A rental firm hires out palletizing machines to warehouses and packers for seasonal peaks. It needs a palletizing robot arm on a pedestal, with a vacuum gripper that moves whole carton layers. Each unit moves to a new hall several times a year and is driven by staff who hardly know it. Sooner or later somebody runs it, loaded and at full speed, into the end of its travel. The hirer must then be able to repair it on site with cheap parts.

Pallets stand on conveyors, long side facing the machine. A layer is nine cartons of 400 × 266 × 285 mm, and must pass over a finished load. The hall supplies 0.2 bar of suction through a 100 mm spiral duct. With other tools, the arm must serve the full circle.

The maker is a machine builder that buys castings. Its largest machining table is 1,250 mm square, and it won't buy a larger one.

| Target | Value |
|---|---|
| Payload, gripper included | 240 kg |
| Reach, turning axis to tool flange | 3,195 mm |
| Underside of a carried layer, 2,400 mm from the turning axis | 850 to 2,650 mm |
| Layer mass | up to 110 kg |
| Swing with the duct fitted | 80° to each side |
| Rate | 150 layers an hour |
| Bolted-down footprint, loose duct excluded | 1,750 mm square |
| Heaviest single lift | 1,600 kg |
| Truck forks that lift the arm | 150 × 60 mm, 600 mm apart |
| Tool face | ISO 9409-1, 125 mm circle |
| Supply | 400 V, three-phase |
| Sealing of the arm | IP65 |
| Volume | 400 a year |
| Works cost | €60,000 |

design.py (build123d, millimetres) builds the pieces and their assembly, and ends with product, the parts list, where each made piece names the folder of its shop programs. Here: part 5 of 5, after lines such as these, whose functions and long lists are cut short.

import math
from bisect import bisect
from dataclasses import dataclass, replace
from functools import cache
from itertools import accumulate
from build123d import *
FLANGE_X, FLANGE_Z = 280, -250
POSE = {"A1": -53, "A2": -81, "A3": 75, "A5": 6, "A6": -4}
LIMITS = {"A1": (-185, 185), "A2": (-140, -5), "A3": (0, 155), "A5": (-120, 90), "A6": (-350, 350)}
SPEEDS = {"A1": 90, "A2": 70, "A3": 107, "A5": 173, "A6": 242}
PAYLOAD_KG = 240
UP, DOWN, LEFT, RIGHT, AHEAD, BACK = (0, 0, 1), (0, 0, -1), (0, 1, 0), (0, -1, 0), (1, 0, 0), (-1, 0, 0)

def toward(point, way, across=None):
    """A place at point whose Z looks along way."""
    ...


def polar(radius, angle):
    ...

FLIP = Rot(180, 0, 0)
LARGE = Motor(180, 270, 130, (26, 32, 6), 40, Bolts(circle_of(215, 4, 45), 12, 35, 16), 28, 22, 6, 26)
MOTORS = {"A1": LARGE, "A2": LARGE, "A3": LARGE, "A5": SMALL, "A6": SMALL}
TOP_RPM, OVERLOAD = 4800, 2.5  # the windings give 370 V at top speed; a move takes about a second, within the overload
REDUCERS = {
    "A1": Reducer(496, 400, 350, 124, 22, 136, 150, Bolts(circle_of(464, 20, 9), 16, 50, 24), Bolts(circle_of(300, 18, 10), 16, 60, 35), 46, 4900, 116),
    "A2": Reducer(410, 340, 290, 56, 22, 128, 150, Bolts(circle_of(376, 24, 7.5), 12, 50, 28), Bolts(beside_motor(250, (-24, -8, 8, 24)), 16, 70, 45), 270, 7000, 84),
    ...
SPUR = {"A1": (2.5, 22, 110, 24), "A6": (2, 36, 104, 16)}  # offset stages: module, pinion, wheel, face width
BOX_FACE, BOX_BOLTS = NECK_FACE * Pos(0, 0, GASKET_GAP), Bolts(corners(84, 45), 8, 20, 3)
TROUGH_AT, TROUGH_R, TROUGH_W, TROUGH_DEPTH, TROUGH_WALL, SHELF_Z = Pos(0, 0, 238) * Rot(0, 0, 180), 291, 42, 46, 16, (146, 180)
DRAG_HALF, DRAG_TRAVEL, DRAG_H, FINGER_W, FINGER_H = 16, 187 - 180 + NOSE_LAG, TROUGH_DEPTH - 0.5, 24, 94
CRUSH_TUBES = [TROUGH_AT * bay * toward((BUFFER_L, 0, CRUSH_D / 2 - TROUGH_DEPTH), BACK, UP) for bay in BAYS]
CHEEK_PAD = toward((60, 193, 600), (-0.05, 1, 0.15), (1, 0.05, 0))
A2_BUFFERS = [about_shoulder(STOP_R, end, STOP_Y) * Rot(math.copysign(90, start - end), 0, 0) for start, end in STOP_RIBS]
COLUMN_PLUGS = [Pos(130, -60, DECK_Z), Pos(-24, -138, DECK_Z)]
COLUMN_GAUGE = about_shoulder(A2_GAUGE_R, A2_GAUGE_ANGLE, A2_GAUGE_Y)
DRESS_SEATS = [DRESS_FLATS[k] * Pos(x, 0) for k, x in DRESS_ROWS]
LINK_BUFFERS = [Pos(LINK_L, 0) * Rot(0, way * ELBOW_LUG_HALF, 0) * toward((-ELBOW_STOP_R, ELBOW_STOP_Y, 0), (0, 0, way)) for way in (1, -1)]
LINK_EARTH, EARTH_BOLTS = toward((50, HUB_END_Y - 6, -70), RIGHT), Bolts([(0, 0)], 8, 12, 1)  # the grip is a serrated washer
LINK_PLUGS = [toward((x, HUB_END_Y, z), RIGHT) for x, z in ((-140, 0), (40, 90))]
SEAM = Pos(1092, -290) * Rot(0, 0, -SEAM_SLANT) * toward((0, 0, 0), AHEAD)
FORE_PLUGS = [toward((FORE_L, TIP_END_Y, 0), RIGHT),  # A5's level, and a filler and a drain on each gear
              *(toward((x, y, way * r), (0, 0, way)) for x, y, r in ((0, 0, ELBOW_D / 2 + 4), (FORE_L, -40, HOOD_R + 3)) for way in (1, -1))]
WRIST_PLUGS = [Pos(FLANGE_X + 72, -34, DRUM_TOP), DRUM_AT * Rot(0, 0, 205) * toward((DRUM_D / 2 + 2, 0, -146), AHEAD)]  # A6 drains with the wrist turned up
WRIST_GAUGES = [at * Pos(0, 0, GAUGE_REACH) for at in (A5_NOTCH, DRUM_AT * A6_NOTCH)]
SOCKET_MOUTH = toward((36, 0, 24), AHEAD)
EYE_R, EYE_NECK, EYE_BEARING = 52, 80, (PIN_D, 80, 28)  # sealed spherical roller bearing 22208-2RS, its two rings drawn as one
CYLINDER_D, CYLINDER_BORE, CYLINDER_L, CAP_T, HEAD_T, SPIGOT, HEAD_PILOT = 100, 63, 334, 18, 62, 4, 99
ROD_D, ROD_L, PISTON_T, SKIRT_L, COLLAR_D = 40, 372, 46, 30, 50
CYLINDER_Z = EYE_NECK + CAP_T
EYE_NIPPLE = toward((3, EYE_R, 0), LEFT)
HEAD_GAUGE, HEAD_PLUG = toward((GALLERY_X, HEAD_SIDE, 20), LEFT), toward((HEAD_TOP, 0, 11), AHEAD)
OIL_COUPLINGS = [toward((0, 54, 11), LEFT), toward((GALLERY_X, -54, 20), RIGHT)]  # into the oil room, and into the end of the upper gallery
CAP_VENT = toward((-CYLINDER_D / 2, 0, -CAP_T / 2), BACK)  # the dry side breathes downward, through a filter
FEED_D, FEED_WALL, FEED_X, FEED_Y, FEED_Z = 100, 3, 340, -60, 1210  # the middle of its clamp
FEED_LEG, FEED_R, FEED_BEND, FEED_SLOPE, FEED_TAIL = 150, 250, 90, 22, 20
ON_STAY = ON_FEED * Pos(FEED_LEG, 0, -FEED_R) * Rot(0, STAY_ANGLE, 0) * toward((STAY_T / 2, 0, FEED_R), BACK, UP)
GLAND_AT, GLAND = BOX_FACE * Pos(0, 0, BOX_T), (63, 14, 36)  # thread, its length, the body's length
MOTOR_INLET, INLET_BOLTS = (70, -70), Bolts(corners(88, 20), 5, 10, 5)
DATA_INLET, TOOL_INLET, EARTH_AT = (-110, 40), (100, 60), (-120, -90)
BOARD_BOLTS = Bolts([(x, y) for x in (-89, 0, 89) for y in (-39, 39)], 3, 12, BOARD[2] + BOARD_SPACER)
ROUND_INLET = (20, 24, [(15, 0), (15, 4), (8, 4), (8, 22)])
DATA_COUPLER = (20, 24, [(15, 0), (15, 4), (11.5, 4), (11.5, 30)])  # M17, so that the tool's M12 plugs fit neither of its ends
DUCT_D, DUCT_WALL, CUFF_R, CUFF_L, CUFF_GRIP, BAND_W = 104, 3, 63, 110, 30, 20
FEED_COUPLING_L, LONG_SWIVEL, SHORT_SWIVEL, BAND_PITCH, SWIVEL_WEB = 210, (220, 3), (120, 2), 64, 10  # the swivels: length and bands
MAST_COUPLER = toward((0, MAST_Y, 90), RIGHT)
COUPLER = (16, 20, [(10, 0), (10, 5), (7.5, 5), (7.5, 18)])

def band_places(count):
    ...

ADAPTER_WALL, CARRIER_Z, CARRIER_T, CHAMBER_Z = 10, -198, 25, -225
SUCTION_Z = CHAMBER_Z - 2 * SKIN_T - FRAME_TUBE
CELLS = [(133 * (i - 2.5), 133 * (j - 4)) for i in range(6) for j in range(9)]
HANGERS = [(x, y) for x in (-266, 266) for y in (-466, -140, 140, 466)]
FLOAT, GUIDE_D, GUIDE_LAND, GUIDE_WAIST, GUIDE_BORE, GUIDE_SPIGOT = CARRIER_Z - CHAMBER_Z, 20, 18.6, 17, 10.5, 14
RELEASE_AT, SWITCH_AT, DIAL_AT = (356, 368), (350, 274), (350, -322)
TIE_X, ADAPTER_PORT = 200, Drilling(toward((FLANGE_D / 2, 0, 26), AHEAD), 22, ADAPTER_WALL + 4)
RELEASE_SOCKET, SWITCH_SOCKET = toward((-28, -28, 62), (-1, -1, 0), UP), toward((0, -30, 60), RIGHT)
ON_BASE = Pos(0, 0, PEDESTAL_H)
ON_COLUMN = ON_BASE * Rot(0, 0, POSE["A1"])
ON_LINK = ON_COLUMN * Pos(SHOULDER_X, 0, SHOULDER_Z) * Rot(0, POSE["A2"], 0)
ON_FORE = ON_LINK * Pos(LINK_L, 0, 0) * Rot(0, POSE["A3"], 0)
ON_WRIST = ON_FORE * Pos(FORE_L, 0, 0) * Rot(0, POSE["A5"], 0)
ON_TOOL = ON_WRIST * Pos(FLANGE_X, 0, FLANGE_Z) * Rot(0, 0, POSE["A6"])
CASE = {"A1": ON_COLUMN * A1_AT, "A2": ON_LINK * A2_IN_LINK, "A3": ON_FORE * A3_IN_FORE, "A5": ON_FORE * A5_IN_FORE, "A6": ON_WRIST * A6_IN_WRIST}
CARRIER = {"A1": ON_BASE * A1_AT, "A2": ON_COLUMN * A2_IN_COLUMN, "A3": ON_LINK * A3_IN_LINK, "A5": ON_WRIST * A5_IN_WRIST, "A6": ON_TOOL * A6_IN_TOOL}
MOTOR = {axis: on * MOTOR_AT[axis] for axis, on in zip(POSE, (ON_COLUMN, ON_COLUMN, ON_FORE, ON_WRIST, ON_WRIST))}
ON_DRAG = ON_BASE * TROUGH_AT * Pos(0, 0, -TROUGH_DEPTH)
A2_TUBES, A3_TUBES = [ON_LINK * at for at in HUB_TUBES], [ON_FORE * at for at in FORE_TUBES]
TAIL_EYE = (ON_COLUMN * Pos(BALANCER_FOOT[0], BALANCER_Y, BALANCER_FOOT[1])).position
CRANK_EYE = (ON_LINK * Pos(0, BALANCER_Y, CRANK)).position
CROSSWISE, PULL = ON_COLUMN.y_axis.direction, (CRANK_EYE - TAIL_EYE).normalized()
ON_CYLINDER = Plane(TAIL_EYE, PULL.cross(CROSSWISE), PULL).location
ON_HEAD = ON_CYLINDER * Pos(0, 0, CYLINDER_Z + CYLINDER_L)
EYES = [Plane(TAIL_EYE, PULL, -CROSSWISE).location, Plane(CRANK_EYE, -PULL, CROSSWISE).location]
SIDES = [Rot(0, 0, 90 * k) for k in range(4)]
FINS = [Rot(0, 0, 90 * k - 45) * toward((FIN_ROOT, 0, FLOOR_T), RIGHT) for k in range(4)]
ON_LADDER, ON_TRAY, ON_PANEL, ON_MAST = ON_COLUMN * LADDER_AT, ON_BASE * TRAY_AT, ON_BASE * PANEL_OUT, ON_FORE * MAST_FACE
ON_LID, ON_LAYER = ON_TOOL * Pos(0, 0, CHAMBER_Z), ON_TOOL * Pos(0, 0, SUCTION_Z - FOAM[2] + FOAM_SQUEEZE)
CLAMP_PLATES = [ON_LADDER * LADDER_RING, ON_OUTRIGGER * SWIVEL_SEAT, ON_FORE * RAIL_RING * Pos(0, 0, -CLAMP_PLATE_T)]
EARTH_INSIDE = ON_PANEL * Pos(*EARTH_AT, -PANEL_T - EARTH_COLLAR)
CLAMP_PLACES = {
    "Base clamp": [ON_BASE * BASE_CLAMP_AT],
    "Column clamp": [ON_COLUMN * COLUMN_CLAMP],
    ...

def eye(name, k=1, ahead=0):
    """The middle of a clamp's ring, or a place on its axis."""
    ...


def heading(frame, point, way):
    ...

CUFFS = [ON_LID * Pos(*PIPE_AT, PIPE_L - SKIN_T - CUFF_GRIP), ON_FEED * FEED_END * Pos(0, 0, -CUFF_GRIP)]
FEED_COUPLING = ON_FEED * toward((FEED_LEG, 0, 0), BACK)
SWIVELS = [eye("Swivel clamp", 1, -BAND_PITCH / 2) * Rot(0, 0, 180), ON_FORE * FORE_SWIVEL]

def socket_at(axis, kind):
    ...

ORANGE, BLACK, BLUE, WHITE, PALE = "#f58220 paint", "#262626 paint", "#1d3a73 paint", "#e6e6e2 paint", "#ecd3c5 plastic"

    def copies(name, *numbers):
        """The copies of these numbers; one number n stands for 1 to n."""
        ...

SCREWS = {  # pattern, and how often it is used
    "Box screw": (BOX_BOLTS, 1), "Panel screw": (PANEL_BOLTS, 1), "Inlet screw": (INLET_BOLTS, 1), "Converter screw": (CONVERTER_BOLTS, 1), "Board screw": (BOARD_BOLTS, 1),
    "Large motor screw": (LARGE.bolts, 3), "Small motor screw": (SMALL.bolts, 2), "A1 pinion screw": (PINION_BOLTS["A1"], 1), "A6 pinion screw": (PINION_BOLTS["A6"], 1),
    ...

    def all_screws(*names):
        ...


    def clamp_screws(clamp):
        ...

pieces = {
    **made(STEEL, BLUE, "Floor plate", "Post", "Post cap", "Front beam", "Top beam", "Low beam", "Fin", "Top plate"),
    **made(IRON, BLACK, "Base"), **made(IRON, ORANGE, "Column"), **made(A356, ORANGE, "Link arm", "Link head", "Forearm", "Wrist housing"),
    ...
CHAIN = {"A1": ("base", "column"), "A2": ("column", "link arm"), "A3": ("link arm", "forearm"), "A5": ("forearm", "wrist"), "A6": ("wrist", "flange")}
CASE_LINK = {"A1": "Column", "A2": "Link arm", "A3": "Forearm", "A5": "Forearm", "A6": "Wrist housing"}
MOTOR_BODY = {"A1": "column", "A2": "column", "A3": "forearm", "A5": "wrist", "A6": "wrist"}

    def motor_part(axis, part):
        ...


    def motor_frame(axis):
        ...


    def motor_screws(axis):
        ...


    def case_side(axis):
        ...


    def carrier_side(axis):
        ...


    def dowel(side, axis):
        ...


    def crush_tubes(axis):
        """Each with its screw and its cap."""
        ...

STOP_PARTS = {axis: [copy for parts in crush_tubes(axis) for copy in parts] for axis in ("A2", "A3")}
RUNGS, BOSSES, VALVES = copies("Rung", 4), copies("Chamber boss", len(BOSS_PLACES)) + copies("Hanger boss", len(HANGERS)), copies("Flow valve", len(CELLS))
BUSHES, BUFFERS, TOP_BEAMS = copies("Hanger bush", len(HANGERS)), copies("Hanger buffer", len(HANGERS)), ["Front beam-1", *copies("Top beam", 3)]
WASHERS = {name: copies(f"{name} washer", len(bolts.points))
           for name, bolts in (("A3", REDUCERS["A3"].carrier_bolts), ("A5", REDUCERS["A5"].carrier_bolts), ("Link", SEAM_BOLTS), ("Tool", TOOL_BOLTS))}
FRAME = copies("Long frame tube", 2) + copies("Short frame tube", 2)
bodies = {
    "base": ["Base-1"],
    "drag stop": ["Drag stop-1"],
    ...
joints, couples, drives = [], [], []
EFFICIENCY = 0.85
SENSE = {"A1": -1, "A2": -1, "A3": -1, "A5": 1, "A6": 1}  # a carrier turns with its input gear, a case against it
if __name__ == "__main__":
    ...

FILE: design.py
    for axis, (on, moves) in CHAIN.items():
        unit, motor, way = REDUCERS[axis], MOTORS[axis], UP if axis in SPUR else CROSSWISE
        rotor, gear, ratio = motor_part(axis, "rotor"), f"{axis} input gear-1", SENSE[axis] * unit.ratio
        joints += [{"name": axis, "type": "hinge", "on": on, "moves": moves, "at": (CASE[axis] * Pos(0, 0, unit.stack / 2)).position, "axis": way, "range": [end - POSE[axis] for end in LIMITS[axis]]},
                   {"name": f"{axis} rotor", "type": "hinge", "on": MOTOR_BODY[axis], "moves": f"{axis} rotor", "at": (MOTOR[axis] * Pos(0, 0, motor.length / 3)).position, "axis": way}]
        if axis in SPUR:
            _, pinion, wheel, _ = SPUR[axis]
            bodies |= {f"{axis} rotor": [rotor, f"{axis} pinion-1", f"{axis} pinion screw-1"], f"{axis} centre gear": [gear]}
            joints += [{"name": f"{axis} centre gear", "type": "hinge", "on": MOTOR_BODY[axis], "moves": f"{axis} centre gear", "at": (CASE[axis] * Pos(0, 0, unit.stack)).position, "axis": way}]
            couples += [{"follows": f"{axis} centre gear", "drive": axis, "ratio": ratio, "between": [gear, f"{axis} crank-1"], "unit": True},
                        {"follows": f"{axis} rotor", "drive": f"{axis} centre gear", "ratio": -wheel / pinion, "between": [f"{axis} pinion-1", gear]}]
            ratio *= wheel / pinion
        else:
            bodies[f"{axis} rotor"] = [rotor, gear]
            # On A2 the input gear drives the case through the cranks and discs
            couples += [{"follows": f"{axis} rotor", "drive": axis, "ratio": ratio, "between": [gear, "A2 reducer case-1" if axis == "A2" else f"{axis} crank-1"], "unit": True}]
        rated = int(min(motor.torque * abs(ratio) * EFFICIENCY, unit.rated))
        drives += [{"joint": axis, "by": [motor_part(axis, "stator"), rotor], "rated": rated, "peak": int(OVERLOAD * rated), "speed": SPEEDS[axis], "brake": True}]

    piston_z = (CRANK_EYE - TAIL_EYE).length - EYE_NECK - ROD_L + SPIGOT
    joints += [{"name": "balancer swing", "type": "hinge", "on": "column", "moves": "balancer cylinder", "at": TAIL_EYE, "axis": CROSSWISE, "range": [-16, 20]},
               {"name": "balancer stroke", "type": "slide", "on": "balancer cylinder", "moves": "balancer rod", "at": ON_HEAD.position, "axis": PULL,
                "range": [CYLINDER_Z + SPIGOT + PISTON_T - piston_z, CYLINDER_Z + CYLINDER_L + PISTON_T - SKIRT_L - piston_z]},
               {"name": "chamber float", "type": "slide", "on": "flange", "moves": "chamber", "at": (ON_TOOL * Pos(*HANGERS[0], CARRIER_Z)).position, "axis": UP, "range": [0, FLOAT],
                "holds_by": "load"},
               {"name": "drag stop", "type": "hinge", "on": "base", "moves": "drag stop", "at": (ON_DRAG * Pos(0, 0, TROUGH_DEPTH / 2)).position, "axis": UP, "range": [-DRAG_TRAVEL, DRAG_TRAVEL]}]
    stops = [{"joint": "chamber float", "at": 0, "between": ["Hanger buffer-1", "Hanger bush-1"]}, {"joint": "chamber float", "at": FLOAT, "between": ["Chamber lid-1", "Gripper carrier-1"]}]
    stops += [{"joint": "drag stop", "at": at, "between": ["Drag stop-1", copy]} for at, copy in ((DRAG_TRAVEL, "Stop buffer-1"), (-DRAG_TRAVEL, "Stop buffer-2"))]

    # Screws and studs are set with threadlocker, which is not listed
    joins = [
        ["Floor plate-1", "Floor plate-2", "weld"],
        *([f"{name}-{k}", f"Floor plate-{(k + 1) // 2}", "weld"] for name in ("Post", "Fin") for k in range(1, 5)),
        *([beam, f"Post-{post}", "weld"] for beams in (TOP_BEAMS, copies("Low beam", 4)) for k, beam in enumerate(beams, 1) for post in (k, k % 4 + 1)),
        *([beam, f"Post cap-{post}", "weld"] for k, beam in enumerate(TOP_BEAMS, 1) for post in (k, k % 4 + 1)),
        *([f"Post-{k}", f"{name}-{k}", "weld"] for k in range(1, 5) for name in ("Fin", "Post cap")),
        *([pin, "Top plate-1", "press"] for pin in ("Round locating pin-1", "Flat locating pin-1")),
        *([f"Guard tie-{k}", f"{name}-{(k + 1) // 2}", "tie"] for name in ("Edge guard", "Fin") for k in range(1, 5)),
        ["Floor guard-1", "Floor plate-1", "rests"], ["Pipe clamp-1", "Feed coupling-1", "clamp"], ["Swivel clamp-1", "Long swivel-1", "clamp"],
        *([clamp, "Forearm duct-1", "clamp"] for clamp in copies("Duct ring", 2)), ["Short swivel-1", "Forearm duct-1", "press"],
        ["Swivel cuff-1", "Suction pipe-1", "press"], ["Swivel cuff-2", "Feed elbow-1", "press"], ["Feed coupling-1", "Feed elbow-1", "press"],
        *([f"Cuff band-{k}", copy, "clamp"] for k, copy in enumerate([*copies("Swivel cuff", 2), *["Long swivel-1"] * LONG_SWIVEL[1], *["Short swivel-1"] * SHORT_SWIVEL[1]], 1)),
        ["Pipe stay-1", "Stay plate-1", "weld"], ["Pipe stay-1", "Feed elbow-1", "weld"],
        *([side, other, "weld"] for side in ("Box side-1", "Box window side-1") for other in ("Box shell-1", "Box frame-1")),
        ["Box frame-1", "Box shell-1", "weld"],
        ["Base cable tube-1", "Base-1", "glue"], ["Wrist cable tube-1", "Tool flange-1", "glue"],  # retaining compound, which also keeps the oil in
        *([cap, tube, "glue"] for axis in STOP_PARTS for tube, _, cap in crush_tubes(axis)),  # retaining compound
        *([inner, outer, "press"] for inner, outer in {
            "Adapter grommet-1": "Adapter tube-1", "Large input seal-1": "Column-1", "Large input seal-2": "Forearm-1", "Small input seal-1": "Wrist housing-1",
            "A1 tube seal-1": "Column-1", "A6 tube seal-1": "Wrist housing-1", "Core cap-1": "Link arm-1", "Eye bearing-1": "Balancer eye-1", "Eye bearing-2": "Balancer eye-2",
            "Rod seal-1": "Balancer head-1", "Rod bush-1": "Balancer head-1", "Rod wiper-1": "Balancer head-1", "Tool dowel-1": "Tool flange-1",
            "Link dowel-1": "Link arm-1", "Link diamond pin-1": "Link arm-1", "Tube dowel-1": "Tool flange-1", **dict.fromkeys(BUSHES, "Gripper carrier-1"),
            **dict(zip(BUFFERS, copies("Hanger guide", len(HANGERS))))}.items()),
        *([dowel("Case", axis), f"{link}-1", "press"] for axis, link in CASE_LINK.items()),
        *([dowel("Carrier", axis), f"{link}-1", "press"] for axis, link in zip(POSE, ("Base", "Column", "Link head", "Wrist housing", "Tool flange"))),
        ["Short ladder rail-1", "Ladder foot-1", "weld"], ["Long ladder rail-1", "Ladder foot-2", "weld"],
        *([rung, rail, "weld"] for rung in RUNGS for rail in ("Short ladder rail-1", "Long ladder rail-1")),
        *([f"Clamp plate-{k}", copy, "weld"] for k, copy in enumerate(("Rung-1", "Outrigger plate-1", "Rail arm-1"), 1)), ["Rail arm-1", "Duct rail-1", "weld"],
        ["Outrigger bar-1", "Dress plate-1", "weld"], ["Outrigger plate-1", "Outrigger bar-1", "weld"], ["Rating plate-1", "Column-1", "glue"],
        ["Adapter tube-1", "Adapter flange-1", "weld"], ["Adapter tube-1", "Gripper carrier-1", "weld"],
        *([copy, "Chamber lid-1", "weld"] for copy in (*BOSSES, *FRAME, "Suction pipe-1")), *([tube, "Suction plate-1", "weld"] for tube in FRAME),
        *([long, short, "weld"] for long in FRAME[:2] for short in FRAME[2:]),
        *([valve, "Suction plate-1", "snap"] for valve in VALVES), ["Foam mat-1", "Suction plate-1", "glue"],
    ]

    # ------------------------------------------------------------ order of assembly
    def put(names, way=None, travel=100, **words):
        """way: where the copies come from, as a direction, or as a place whose Z looks there."""
        way = way.z_axis.direction if isinstance(way, Location) else way
        return {"put": [names] if isinstance(names, str) else names, **({"from": way, "travel": travel} if way else {}), **words}

    def group(name, *steps):
        return {"group": name, "steps": list(steps)}

    def screwed(name, way):
        return put(all_screws(name), way, SCREWS[name][0].length + 5)

    def one_by_one(name, first, frame, places, travel=40):
        return [put(f"{name}-{k}", frame * at, travel) for k, at in enumerate(places, first)]

    def clamps(name, *numbers):
        return [put(names, CLAMP_PLACES[name][k - 1], 30) for k in numbers for names in (f"{name}-{k}", clamp_screws(f"{name}-{k}"))]

    def tubes_on(axis, places):
        return [put(copy, at, travel) for parts, at in zip(crush_tubes(axis), places) for copy, travel in zip(parts, (20, 110, 20))]

    def reducer_in(axis):
        return [put(dowel("Case", axis), CASE[axis] * FLIP), put([*case_side(axis), *carrier_side(axis), f"{axis} input gear-1"], CASE[axis] * FLIP, 260),
                screwed(f"{axis} case screw", CASE[axis] * FLIP)]

    def motor_in(axis):
        turning = [motor_part(axis, "rotor")]
        pinion = [put(f"{axis} pinion-1", DOWN), screwed(f"{axis} pinion screw", DOWN)] if axis in SPUR else []
        return [group(f"{axis} motor", put(motor_frame(axis) + turning), *pinion),
                put(f"@{axis} motor", MOTOR[axis], 320), put(motor_screws(axis), MOTOR[axis], 300)]

    # Each link hangs in the crane's sling until its motor is in, whose brake then holds it.
    order = [
        put("Floor plate-1"), put("Floor plate-2", BACK),
        put(copies("Post", 4), UP), put(copies("Post cap", 4), UP),
        *(put(beam, side.x_axis.direction, 500) for beams in (copies("Low beam", 4), TOP_BEAMS) for beam, side in zip(beams, SIDES)),
        *(put(f"Fin-{k}", fin.x_axis.direction, 600) for k, fin in enumerate(FINS, 1)),
        group("top plate", put("Top plate-1"), put(["Round locating pin-1", "Flat locating pin-1"], UP), put("Cable pan-1", DOWN), screwed("Pan screw", DOWN)),
        put(copies("Post shim", 4), UP), put("@top plate", UP, 300), screwed("Post screw", UP),
        *(put(copies(name, 4), UP) for name in ("Anchor rod", "Anchor washer", "Anchor nut")),
        group("column", put("Column-1"), put("A1 tube seal-1", DOWN, 200), put("Large input seal-1", MOTOR["A2"], 200), *reducer_in("A1"), put(dowel("Carrier", "A2"), CARRIER["A2"]),
              *one_by_one("Oil plug", 1, ON_COLUMN, COLUMN_PLUGS), put("Gauge cartridge-2", ON_COLUMN * COLUMN_GAUGE),
              *one_by_one("Thin stop buffer", 1, ON_COLUMN, A2_BUFFERS), *clamps("Column clamp", 1), put("Rating plate-1", ON_COLUMN * CHEEK_PAD)),
        group("base", put("Base-1"), put(["Base cable tube-1", dowel("Carrier", "A1")], UP), put("Oil plug-12", AHEAD), put("Gauge cartridge-1", LEFT),
              put("Base clamp-1", BACK, 200), screwed("Base clamp screw", DOWN),
              *(step for k, tube in enumerate(CRUSH_TUBES, 1)
                for step in (group(f"A1 stop {k}", put(f"Crush tube-{k}"), put(f"Stop buffer-{k}", tube, 40)), put(f"@A1 stop {k}", UP))),
              screwed("Crush tube screw", UP), put("Drag stop-1", UP), put("Stop lid-1", UP), screwed("Stop screw", UP),
              put("@column", UP, 260), screwed("A1 carrier screw", DOWN), *motor_in("A1")),
        put("@base", UP), put(copies("Base washer", 8), UP),
        *(put(copies("Base bolt", *row), path=[(0, 0, 90), (out, 0, 0)]) for row, out in (((1, 4, 5, 8), 900), ((2, 3, 6, 7), -900))),
        group("link arm", put("Link arm-1"), put(["Link dowel-1", "Link diamond pin-1"], ON_LINK * SEAM), put("Link head-1", ON_LINK * SEAM),
              put(WASHERS["Link"], ON_LINK * SEAM, 400), put(all_screws("Link screw"), ON_LINK * SEAM, 400),
              *reducer_in("A2"), put(dowel("Carrier", "A3"), CARRIER["A3"]), *one_by_one("Oil plug", 3, ON_LINK, LINK_PLUGS), *one_by_one("Thin stop buffer", 3, ON_LINK, LINK_BUFFERS),
              *tubes_on("A2", A2_TUBES), put("Core cap-1", CROSSWISE), put("Earth washer-2", -CROSSWISE), screwed("Earth screw", -CROSSWISE)),
        put("@link arm", CASE["A2"], 300), screwed("A2 carrier screw", CASE["A2"] * FLIP), *motor_in("A2"),
        group("forearm", put("Forearm-1"), put("Large input seal-2", MOTOR["A3"]), *reducer_in("A3"), *reducer_in("A5"),
              *one_by_one("Oil plug", 5, ON_FORE, FORE_PLUGS), put("Gauge cartridge-3", CROSSWISE), *tubes_on("A3", A3_TUBES)),
        put("@forearm", CASE["A3"]), put(WASHERS["A3"], CASE["A3"] * FLIP, 200), screwed("A3 carrier screw", CASE["A3"] * FLIP), *motor_in("A3"),
        group("flange", put("Tool flange-1"), put(["Tube dowel-1", dowel("Carrier", "A6")], UP), put("Wrist cable tube-1", UP), put("Tool dowel-1", DOWN)),
        group("wrist", put("Wrist housing-1"), put("Small input seal-1", MOTOR["A5"]), put("A6 tube seal-1", UP), *reducer_in("A6"), put("@flange", DOWN, 320),
              screwed("A6 carrier screw", DOWN), put(dowel("Carrier", "A5"), CARRIER["A5"]), *one_by_one("Oil plug", 10, ON_WRIST, WRIST_PLUGS),
              *one_by_one("Gauge cartridge", 4, ON_WRIST, WRIST_GAUGES), *motor_in("A6")),
        put("@wrist", CASE["A5"] * FLIP, 260), put(WASHERS["A5"], CASE["A5"] * FLIP), screwed("A5 carrier screw", CASE["A5"] * FLIP), *motor_in("A5"),
        group("piston", put("Piston rod-1"), put("Balancer stud-3", -PULL), put("Piston-1", -PULL), *(put(copy, -PULL) for copy in ("Guide ring-2", "Piston seal-1", "Guide ring-1"))),
        group("head", put("Balancer head-1"), put("Rod bush-1", -PULL), put("Rod seal-1", -PULL), put("Rod wiper-1", PULL), put(copies("Accumulator", 2), -PULL),
              put("Pressure gauge-1", ON_HEAD * HEAD_GAUGE), put("Bursting plug-1", ON_HEAD * HEAD_PLUG), *one_by_one("Oil coupling", 1, ON_HEAD, OIL_COUPLINGS)),
        group("balancer", put("Balancer tube-1"), put("@piston", -PULL, 460), put("Head O-ring-1", PULL, 200), put("@head", PULL, 360), screwed("Head screw", PULL),
              put("Balancer stud-2", PULL), put("Balancer eye-2", PULL), put("Balancer cap-1", -PULL), screwed("Cap screw", -PULL), put("Breather-1", ON_CYLINDER * CAP_VENT),
              put("Balancer stud-1", -PULL), put("Balancer eye-1", -PULL), *(put(f"{name}-{k}", at) for name in ("Eye bearing", "Eye circlip") for k, at in enumerate(EYES, 1)),
              put(copies("Grease nipple", 2), EYES[0] * EYE_NIPPLE, 15), put(copies("Eye spacer", 1, 4), -CROSSWISE), put(copies("Eye spacer", 2, 3), CROSSWISE)),
        put("@balancer", path=[ON_CYLINDER.x_axis.direction * -125, CROSSWISE * -500]), put("Tail pin-1", -CROSSWISE, 180), put("Crank pin-1", -CROSSWISE, 180), put("Pin keeper-1", -CROSSWISE),
        put("Pin lock screw-1", UP), screwed("Keeper screw", -CROSSWISE), screwed("Pin screw", -CROSSWISE),
        group("junction box", put("Box shell-1"), put("Box side-1", LEFT), put("Box window side-1", RIGHT), put("Box frame-1", ON_PANEL),
              put("Entry gland-1", BACK), put("Gland nut-1", AHEAD), put("Box drain-1", DOWN), put("Inlet nut-3", UP, 20)),
        put("Box gasket-1", BACK), put(copies("Box washer", 4), BACK), put("@junction box", BACK), put(all_screws("Box screw"), path=[(-60, 0, 0), (-400, 0, 130)]),
        group("bracket", put("Conduit bracket-1"), *clamps("Arm clamp", 1, 2), *clamps("Trunk clamp", 1)), put("@bracket", -CROSSWISE, 400), screwed("Bracket screw", UP),
        group("outrigger", put("Dress plate-1"), put("Outrigger bar-1", -CROSSWISE), put("Outrigger plate-1", ON_LINK.x_axis.direction), put("Clamp plate-2", CLAMP_PLATES[1])),
        put("@outrigger", -CROSSWISE), *(put(copies("Dress screw", 2 * k + 1, 2 * k + 2), ON_LINK * at, 30) for k, at in enumerate(DRESS_SEATS)),
        group("rail", put("Duct rail-1"), put("Rail arm-1", CROSSWISE), put("Clamp plate-3", CLAMP_PLATES[2])),
        put("@rail", ON_FORE), screwed("Rail screw", ON_FORE), put("Duct mast-1", ON_FORE), screwed("Mast screw", ON_FORE), put("Tool coupler-1", -CROSSWISE, 30),
        *clamps("Trunk clamp", 2, 3), *clamps("Dress clamp", 1), *clamps("Swivel clamp", 1), *clamps("Hub clamp", 1), *clamps("Head clamp", 1), *clamps("Arm clamp", 3),
        *clamps("Side clamp", 1, 2), *clamps("Wrist clamp", 1),
        group("adapter", put("Adapter flange-1"), put("Adapter tube-1", DOWN), put("Gripper carrier-1", DOWN), put("Adapter grommet-1", ON_TOOL * ADAPTER_PORT.at), put(BUSHES, UP)),
        put("@adapter", DOWN), put(WASHERS["Tool"], DOWN, 200), screwed("Tool screw", DOWN),
        group("chamber", put("Chamber lid-1"), put(BOSSES, DOWN), *(put(tube, DOWN) for tube in FRAME), put("Suction pipe-1", UP), put("Suction plate-1", DOWN), put(VALVES, DOWN),
              put("Foam mat-1", DOWN), put(["Release valve-1", "Vacuum switch-1", "Vacuum gauge-1", "Swivel cuff-1"], UP), screwed("Vent screw", UP),
              put("Cuff band-1", UP, 120), put(copies("Hanger guide", len(HANGERS)), UP)),
        put("@chamber", DOWN, 600),
        *(put(copies(name, *row), path=[(0, 0, 135), ON_TOOL.x_axis.direction * out]) for name in ("Hanger buffer", "Hanger cap", "Hanger screw")
          for row, out in (((1, 2, 3, 4), -500), ((5, 6, 7, 8), 500))),
        group("converter", put("Converter box-1"), put(copies("Board spacer", len(BOARD_BOLTS.points)), ON_TRAY), put("Converter board-1", ON_TRAY), screwed("Board screw", ON_TRAY)),
        put("Converter gasket-1", RIGHT), put("@converter", RIGHT), screwed("Converter screw", RIGHT),
        group("panel", put("Connector panel-1"), put(["Motor inlet-1", "Data inlet-1", "Round inlet-1"], ON_PANEL), screwed("Inlet screw", ON_PANEL),
              put([*copies("Inlet nut", 2), "Earth bolt-1"], ON_PANEL * FLIP), *(put(copy, ON_PANEL) for copy in ("Earth washer-1", *copies("Earth nut", 2))),
              put("Earth nut-3", ON_PANEL * FLIP)),
        put("Panel gasket-1", ON_PANEL), put("@panel", ON_PANEL), screwed("Panel screw", ON_PANEL),
        group("ladder", put("Long ladder rail-1"), put("Ladder foot-2", DOWN), put(RUNGS, ON_LADDER.y_axis.direction), put("Short ladder rail-1", ON_LADDER.y_axis.direction), put("Ladder foot-1", DOWN),
              put("Clamp plate-1", UP)),
        put("@ladder", UP, 300), *(put(copies("Ladder screw", k, k + 1), path=[(0, 0, 40), CROSSWISE * out]) for k, out in ((1, 500), (3, -800))),
        *clamps("Duct guide", 1), *clamps("Duct ring", 1, 2), *clamps("Pipe clamp", 1),
        group("feed", put("Feed elbow-1"), put("Pipe stay-1", ON_STAY.x_axis.direction), put("Stay plate-1", BACK)),
        put("Feed coupling-1", FEED_COUPLING * FLIP, 200), put("@feed", FEED_COUPLING * FLIP, 400), screwed("Stay screw", AHEAD), put("Swivel cuff-2", CUFFS[1], 60), put("Cuff band-2", CUFFS[1], 120),
        put("Long swivel-1", SWIVELS[0] * FLIP, 200), *(put(f"Cuff band-{k}", SWIVELS[0] * FLIP, 160) for k in (4, 3)), put("Cuff band-5", SWIVELS[0], 80),
        put("Forearm duct-1", in_place="threaded"), *(put(copy, SWIVELS[1], 130) for copy in ("Short swivel-1", *copies("Cuff band", 6, 7))),
        put("Floor guard-1", UP, 300), *(put(f"Edge guard-{k}", fin.x_axis.direction, 300) for k, fin in enumerate(FINS[:2], 1)), put(copies("Guard tie", 4), in_place="tied"),
        put("Carton layer-1", DOWN),
    ]

    # ------------------------------------------------------------ wiring
    # Rails, all from the control cabinet:
    #   400 V three-phase, one servo drive a motor: 22 A (55 A peak) to A1, A2 and A3, 8 A (20 A peak) to A5 and A6, by the motor inlet and a screened cable each.
    #   24 V brakes, one safety output a motor: 1.2 A large, 0.7 A small, beside the phases. Stop button and gate cut the drives and these outputs in the cabinet.
    #   24 V, 0.3 A, by the data inlet to the converter board, which makes 15, 5 and 3.3 V, and reads each resolver and temperature sensor on screened pairs (J1 to J5).
    #   24 V, 0.6 A, by the tool inlet and the outer conduit: an output for the release valve, an input for the vacuum switch. The vacuum stays on in a stop.
    # Earth runs from the motor inlet to the panel's bolt, the base and the link arm, and by the motors to the other links; the faces under its lugs are left bare.
    # The motor cables' screens are bonded all round in the entry gland and in their plugs.
    # To set a layer down, the blower's own valve shuts the duct, and the release valve lets air into the chamber.
    def end(on, by, at, **words):
        return {"on": on, "by": by, "at": at.position, "out": at.z_axis.direction, "row": at.y_axis.direction, **words}

    def breakout(at, **words):
        return {"at": at.position, "along": at.z_axis.direction, **words}

    def held(name, k=1):
        return {"by": f"{name}-{k}", **breakout(eye(name, k))}

    def led(frame, *points):
        return [(frame * Pos(point)).position for point in points]

    def run(cover, *via):
        return {"via": list(via), "cover": cover}

    def cable(kind, start, finish, nets, colours, amps):
        return {"kind": kind, "from": start, "to": finish, "cores": [[net, str(pin), str(pin), colour, amps] for pin, (net, colour) in enumerate(zip(nets.split(), colours.split()), 1)]}

    def motor_cores(axis):
        """Net, pin, colour, section and current."""
        motor = MOTORS[axis]
        mm2, brake = (6, 1.2) if motor is LARGE else (1.5, 0.7)
        cores = [("U", "black", mm2, motor.amps), ("V", "brown", mm2, motor.amps), ("PE", "green-yellow", mm2, 0), ("BRAKE+", "red", 1.5, brake), ("BRAKE-", "blue", 1.5, brake), ("W", "grey", mm2, motor.amps)]
        return [(f"{axis}_{net}", str(pin), *core) for pin, (net, *core) in enumerate(cores, 1)]

    def motor_cable(axis):
        kind, d = ("6x6", 15) if MOTORS[axis] is LARGE else ("6x1.5", 9.8)
        return {"kind": f"{kind} screened robot cable 600 V", "d": d, "from": "strip", "to": f"{axis} power",
                "cores": [[net, net, pin, f"{colour} {mm2} mm2", amps] for net, pin, colour, mm2, amps in motor_cores(axis)]}

    def motor_wires(axis):
        """Inside the box the cores go on without their jacket, with slack to lift the panel off."""
        return [[net, f"{axis} module.{pin}", f"strip.{net}", f"{mm2} mm2 {colour} flex 600 V", amps] for net, pin, colour, mm2, amps in motor_cores(axis)]

    def ring_lug(on, at):
        return {"on": on, "by": "ring M8", "at": at.position, "out": at.x_axis.direction, "row": at.z_axis.direction}

    INNER, FORE, OUTER, BRANCH, TOOL_NETS, TOOL_COLOURS = "conduit 36", "conduit 42", "conduit 56", "sleeve", "TOOL_24V RELEASE TOOL_0V VACUUM", "brown white blue black"
    # The trunk winds down into the pan and rises along the axis; coil and riser share A1's turn. It is clamped with A1 at 0.
    COIL = [(-170, 35, 80), *((*polar(112, 105 - 66 * k), -30 * k) for k in range(7)), (90, 5, -165), (25, -45, -50), (0, 0, 110), (0, 0, 320)]
    cable_set = {
        "name": "Cable set", "after": "Converter screw-1",
        "ends": {
            **{f"{axis} module": end("Motor inlet-1", "ferrule", ON_PANEL * Pos(*MOTOR_INLET) * Pos(28 * k - 56, 0, -18) * FLIP, pitch=6.5) for k, axis in enumerate(POSE)},
            **{f"{axis} board": {"board": "Converter board-1", "ref": f"J{k}", "keyed": f"label {axis}"} for k, axis in enumerate(POSE, 1)},
            **{f"{axis} {kind}": end(motor_part(axis, f"{kind} socket"), plug, socket_at(axis, kind) * SOCKET_MOUTH, keyed=f"label {axis}", **contacts)
               for kind, plug, contacts in (("power", "M23 6", {"mm2": 6}), ("signal", "M17 9", {})) for axis in POSE},
            "strip": {"by": "strip", **breakout(ON_BASE * GLAND_AT * Pos(0, 0, 90))},
            "base earth": ring_lug("Box screw-3", BOX_BOLTS.heads(ON_BASE * BOX_FACE)[2] * Rot(0, 0, -90)),
            "arm earth": ring_lug("Earth screw-1", EARTH_BOLTS.heads(ON_LINK * LINK_EARTH)[0] * Rot(0, 0, 30)),
            "tool inlet": end("Round inlet-1", "M12 4", ON_PANEL * Pos(*TOOL_INLET, -ROUND_INLET[1]) * FLIP),
            "coupler in": end("Tool coupler-1", "M12 4", ON_MAST * MAST_COUPLER * Pos(0, 0, -COUPLER[1]) * FLIP, keyed="female"),
            "coupler out": end("Tool coupler-1", "M12 4", ON_MAST * MAST_COUPLER * Pos(0, 0, COUPLER[2][-1][1]), keyed="male"),
            "valve": end("Release valve-1", "M8 3", ON_LID * Pos(*RELEASE_AT) * RELEASE_SOCKET),
            "switch": end("Vacuum switch-1", "M8 4", ON_LID * Pos(*SWITCH_AT) * SWITCH_SOCKET)},
        "holds": {
            "gland": {"by": "Entry gland-1", **breakout(ON_BASE * GLAND_AT * Pos(0, 0, 20))}, "hub fork": breakout(eye("Hub clamp", 1, 40), body="link arm"),
            "base": held("Base clamp"), "column": held("Column clamp"), "rear": held("Arm clamp"), "shoulder": held("Arm clamp", 2), "hub": held("Hub clamp"), "head": held("Head clamp"),
            "elbow": held("Arm clamp", 3), "forearm": held("Side clamp"), "tip": held("Side clamp", 2), "wrist": held("Wrist clamp"),
            "dress 1": held("Trunk clamp"), "dress 2": held("Trunk clamp", 2), "dress 3": held("Dress clamp"), "dress 4": held("Trunk clamp", 3),
            "carrier": {"tie": "Gripper carrier-1", **breakout(ON_TOOL * toward((TIE_X, 0, CARRIER_Z + CARRIER_T + 3), AHEAD))},
            "box fork": breakout(ON_BASE * GLAND_AT * Pos(0, 0, 60)), "column fork": breakout(eye("Column clamp", 1, 40), body="column"), "rear fork": breakout(eye("Arm clamp", 1, 30), body="column"),
            "elbow fork": breakout(eye("Arm clamp", 3, 36), body="forearm"), "mast fork": breakout(eye("Side clamp", 1, -40), body="forearm"), "wrist fork": breakout(eye("Wrist clamp", 1, 30), body="wrist"),
            "tool fork": breakout(ON_TOOL * toward((TIE_X + 30, 0, CARRIER_Z + CARRIER_T + 4), AHEAD), body="flange")},
        "runs": [
            *(run("ties", f"{axis} module", length, "strip") for axis, length in zip(POSE, (280, 285, 295, 305, 320))), ["strip", 30, "box fork"],
            *([f"{axis} board", length, "box fork"] for axis, length in zip(POSE, (245, 245, 250, 260, 275))), ["tool inlet", 320, "box fork"], ["base earth", 145, "box fork"],
            ["box fork", 40, "gland", 89, "base"],
            run(BRANCH, "base", 2030, *led(ON_BASE, *COIL), "column", 40, "column fork"),
            run(BRANCH, "column fork", 395, *led(ON_COLUMN, (-60, -40, 750), (-210, -90, 765)), "A1 power"),
            ["column fork", 385, *led(ON_COLUMN, (-60, -15, 785), (-210, -35, 800)), "A1 signal"],
            run(BRANCH, "column fork", 750, *led(ON_COLUMN, (-8, -18, 755), (-15, -62, 780), (-12, -110, 750), (-4, -108, 690), (26, -52, 650),  # it loops sideways, behind the swing of the hub's lug
                                                 (100, 50, 620), (165, 115, 590), (205, 170, 545), (228, 230, 545)), "A2 power"),
            ["column fork", 620, *led(ON_COLUMN, (10, -5, 730), (45, -10, 745), (72, -5, 705), (82, 15, 660), (100, 75, 615), (190, 120, 605), (225, 200, 545), (236, 265, 520)), "A2 signal"],
            run(INNER, "column fork", 1150, *led(ON_COLUMN, (-120, 35, 760), (-400, 0, 720), (-580, -100, 610), (-640, -280, 500)), "rear", 30, "rear fork"),
            run(INNER, "rear fork", 301, "shoulder", 855, *led(ON_COLUMN, (173, -380, 425), (420, -310, 520)), "hub", 40, "hub fork", 1238, *led(ON_LINK, (640, -320, 0), (1092, -280, 0), (1210, -270, 0)), "head",
                920, *led(ON_FORE, (0, -370, 70), (20, -300, 190), (120, -130, 220)), "elbow", 36, "elbow fork"),
            ["hub fork", 135, "arm earth"],
            run(BRANCH, "elbow fork", 530, *led(ON_FORE, (345, 40, 200), (310, 130, 130), (190, 150, 0)), "A3 power"),
            ["elbow fork", 535, *led(ON_FORE, (345, 50, 225), (300, 160, 160), (180, 200, 55)), "A3 signal"],
            run(BRANCH, "elbow fork", 395, *led(ON_FORE, (345, -40, 185), (360, -130, 125), (385, -200, 45)), "mast fork"),
            run(FORE, "mast fork", 40, "forearm", 212, "tip", 790, *led(ON_WRIST, (-265, -285, 50), (-135, -293, 50), (-5, -282, 32), (113, -237, -4)), "wrist", 30, "wrist fork"),
            run(BRANCH, "wrist fork", 480, *led(ON_WRIST, (212, -30, -45), (190, 60, -25), (165, 150, -10), (170, 240, 60)), "A5 power"),
            ["wrist fork", 540, *led(ON_WRIST, (205, -30, -40), (180, 60, -30), (140, 150, -15), (125, 250, 15), (115, 296, 70)), "A5 signal"],
            run(BRANCH, "wrist fork", 290, *led(ON_WRIST, (220, -20, -62), (198, 75, -62)), "A6 power"),
            ["wrist fork", 350, *led(ON_WRIST, (205, -20, -55), (175, 70, -30), (170, 140, -15)), "A6 signal"],
            run(OUTER, "rear fork", 336, "dress 1", 1050, *led(ON_COLUMN, (200, -540, 470), (420, -660, 660)), "dress 2", 810, *led(ON_LINK, (620, -698, -50)), "dress 3",
                1110, *led(ON_FORE, (130, -470, 90), (350, -300, 215)), "dress 4"),
            ["dress 4", 380, *led(ON_FORE, (415, 130, 215), (475, 195, 220)), "coupler in"],
            run(BRANCH, "coupler out", 410, *led(ON_FORE, (500, -70, 185), (430, -160, 100), (415, -210, 35)), "mast fork"),
            run(BRANCH, "wrist fork", 1060, *led(ON_WRIST, (215, -50, 10), (235, -15, 95), (FLANGE_X, 0, 50)), *led(ON_TOOL, (0, 0, -60), (50, 0, -132), (100, 0, -147)), "carrier", 30, "tool fork"),
            run("grey sleeve", "tool fork", 275, *led(ON_TOOL, (330, 100, -150)), "switch"), run("grey sleeve", "tool fork", 385, *led(ON_TOOL, (270, 80, -150), (262, 250, -150)), "valve")],
        "wires": [*(wire for axis in POSE for wire in motor_wires(axis)), ["PE", "base earth.1", "arm earth.1", "6 mm2 green-yellow flex"],
                  *([net, f"coupler out.{pin}", to, f"0.25 mm2 {colour} flex", amps] for net, pin, to, colour, amps in (
                      ("TOOL_24V", 1, "switch.1", "brown", 0.1), ("RELEASE", 2, "valve.1", "white", 0.5), ("TOOL_0V", 3, "switch.3", "blue", 0.1), ("TOOL_0V", 3, "valve.3", "blue", 0.5),
                      ("VACUUM", 4, "switch.4", "black", 0.1)))],
        "cables": [*map(motor_cable, POSE),
                   *(cable("9x0.14 screened robot cable, twisted pairs", f"{axis} board", f"{axis} signal",  # the ninth core is the screen's drain wire
                           "{0}_EXC_P {0}_EXC_N {0}_SIN_P {0}_SIN_N {0}_COS_P {0}_COS_N {0}_TEMP GND SCREEN".format(axis), "white brown green yellow grey pink blue red black", 0.05) for axis in POSE),
                   cable("4x0.34 screened robot cable", "tool inlet", "coupler in", TOOL_NETS, TOOL_COLOURS, 0.6)]}

    harnesses = [
        cable_set,
        {"name": "Data lead", "after": "Converter screw-1", "runs": [["inlet", 380, "board"]],
         "ends": {"inlet": end("Data inlet-1", "M17 4", ON_PANEL * Pos(*DATA_INLET, -DATA_COUPLER[1]) * FLIP), "board": {"board": "Converter board-1", "ref": "J6"}},
         "cables": [cable("4x0.25 screened cable", "inlet", "board", "+24V GND DATA_A DATA_B", "brown blue white black", 0.3)]},
        {"name": "Bonding lead", "after": "Converter screw-1", "runs": [["panel", 375, "base"]], "wires": [["PE", "panel.1", "base.1", "16 mm2 green-yellow flex"]],
         "ends": {"panel": ring_lug("Earth bolt-1", EARTH_INSIDE * Rot(0, 0, 90) * FLIP), "base": ring_lug("Box screw-4", BOX_BOLTS.heads(ON_BASE * BOX_FACE)[3] * Rot(0, 0, -90))}},
        {"name": "Inlet earth lead", "after": "Earth nut-3", "runs": [["inlet", 135, "panel"]], "wires": [["PE", "inlet.1", "panel.1", "6 mm2 green-yellow flex"]],
         "ends": {"inlet": end("Motor inlet-1", "ferrule", ON_PANEL * Pos(*MOTOR_INLET) * Pos(-70, -15, -18) * FLIP),
                  "panel": ring_lug("Earth bolt-1", EARTH_INSIDE * Rot(0, 0, -20) * FLIP)}}]

    def passes(body, *places):
        return [[body, at.position, at.z_axis.direction] for at in places]

    def span(at, start, finish):
        return at * Pos(0, 0, start), at * Pos(0, 0, finish)

    def hanging(at, length, bands):
        """A swivel that the duct alone carries, with its bands."""
        return [{"d": d, "finish": look, "through": passes("column", *span(place, 0, long))} for d, look, place, long in (
            (2 * CUFF_R, "black rubber", at * Pos(0, 0, -length / 2), length), *((2 * CUFF_R + 2, "stainless steel", at * band, BAND_W) for band in band_places(bands)))]

    ON_FLOOR, DUCT = Location(), {"d": DUCT_D, "finish": PALE}
    FLOOR_LOOP = [heading(ON_FLOOR, (640, -440, 320), (3, -8, -4)), heading(ON_FLOOR, (560, -780, 230), (-3, -2, 0))]
    BIGHT_SWIVEL, LOOP_SWIVEL = heading(ON_COLUMN, (420, -1030, -680), (-1, -2, 12)), heading(ON_COLUMN, (390, 285, 1535), (4, 2, 3))
    # The spiral suction ducts: from the blower to the pedestal, and from there to the gripper; drawn smooth
    # The long bight hangs from the outrigger, outside the balancer and the conduits. It is drawn as turning with the column, and so are the two swivels that hang in the duct
    # The outrigger and the rail's ring grip it. Between them lie 3800 mm, of which the outstretched arm needs 3620; up to 320 slide through the ladder's guide
    cables = [
        {**DUCT, "through": passes("base", *span(FEED_COUPLING, FEED_LEG, FEED_COUPLING_L), heading(ON_FLOOR, (-300, FEED_Y, FEED_Z - 20), (-4, 0, -1)),
                                   heading(ON_FLOOR, (-620, FEED_Y, 700), (-1, 0, -5)), heading(ON_FLOOR, (-1000, 300, DUCT_D / 2), (-1, 2, 0)))},
        {**DUCT, "through": [
            *passes("base", *span(CUFFS[1], CUFF_GRIP, CUFF_L), *FLOOR_LOOP),
            *passes("column", *span(BIGHT_SWIVEL, -LONG_SWIVEL[0] / 2, LONG_SWIVEL[0] / 2), heading(ON_COLUMN, (480, -1070, 100), (1, 0, 12))),
            *passes("link arm", heading(ON_LINK, (170, -1020, -140), (12, 1, 0)), *span(SWIVELS[0], -LONG_SWIVEL[0] / 2, LONG_SWIVEL[0] / 2), heading(ON_LINK, (570, -660, 220), (0, 9, 4)), heading(ON_LINK, (565, -300, 320), (1, 12, 2))),
            *passes("column", eye("Duct guide"), *span(LOOP_SWIVEL, -SHORT_SWIVEL[0] / 2, SHORT_SWIVEL[0] / 2)),
            *passes("link arm", heading(ON_LINK, (1140, 920, -230), (1, 1, -10)), heading(ON_LINK, (1220, 760, -780), (4, -3, -1))),
            *passes("forearm", eye("Duct ring", 1, -20))]},
        {**DUCT, "through": [
            *passes("forearm", *span(SWIVELS[1], SWIVEL_WEB, SHORT_SWIVEL[0] / 2)),
            *passes("chamber", heading(ON_TOOL, (-150, -345, 440), (8, -2, -1)), heading(ON_TOOL, (20, -400, 440), (4, -1, 0)), CUFFS[0] * Pos(0, 0, CUFF_L) * FLIP)]},
        {"d": DUCT_D + 20, "finish": "aluminium", "through": passes("base", *FLOOR_LOOP)},  # a wear sleeve where it sweeps the guards
        *hanging(BIGHT_SWIVEL, *LONG_SWIVEL), *hanging(LOOP_SWIVEL, *SHORT_SWIVEL)]

    product = {
        "name": "Five-axis palletizing robot with vacuum layer gripper",
        "yearly": 400,
        "pieces": pieces, "bodies": bodies, "joins": joins, "joints": joints, "stops": stops, "couples": couples, "drives": drives, "order": order, "harnesses": harnesses, "cables": cables,
        "loops": [{"between": ["balancer rod", "link arm"], "at": CRANK_EYE, "axis": CROSSWISE}],
        "followers": [{"joint": "drag stop", "between": ["Drag stop-1", "Column-1"], "pushed": True}],
        "tools": [{"on": "Tool flange-1", "at": ON_TOOL.position, "payload_kg": PAYLOAD_KG}],
        "stands": False, "mounted": copies("Floor plate", 2) + copies("Anchor rod", 4),
        "show": [{"move": {"A1": 100, "A2": -10, "A3": 5, "A5": 5, "A6": -10}, "seconds": 1.9},
                 {"move": {"A1": 110, "A2": 60, "A3": 0, "A5": -60, "A6": 37}, "seconds": 1.8},
                 {"move": {"A1": 110, "A2": 20, "A3": 40, "A5": -60, "A6": 37}, "seconds": 1.2},
                 {"move": {"A1": 0, "A2": 0, "A3": 0, "A5": 0, "A6": 0}, "seconds": 2.1}],
        # The arm weighs 1103 kg; the 1385 kg of pedestal, ducts and gripper are an estimate.
        "spec": {"grams": 2488000, "volts": 400, "ip": 65, "mates": [["Tool flange-1", "PCD 125"]],
                 "flows": [{"of": "air", "bar": 0.2, "in": (ON_TOOL * Pos(*CELLS[0], SUCTION_Z)).position, "out": CUFFS[0].position, "bore": 4}]},
    }
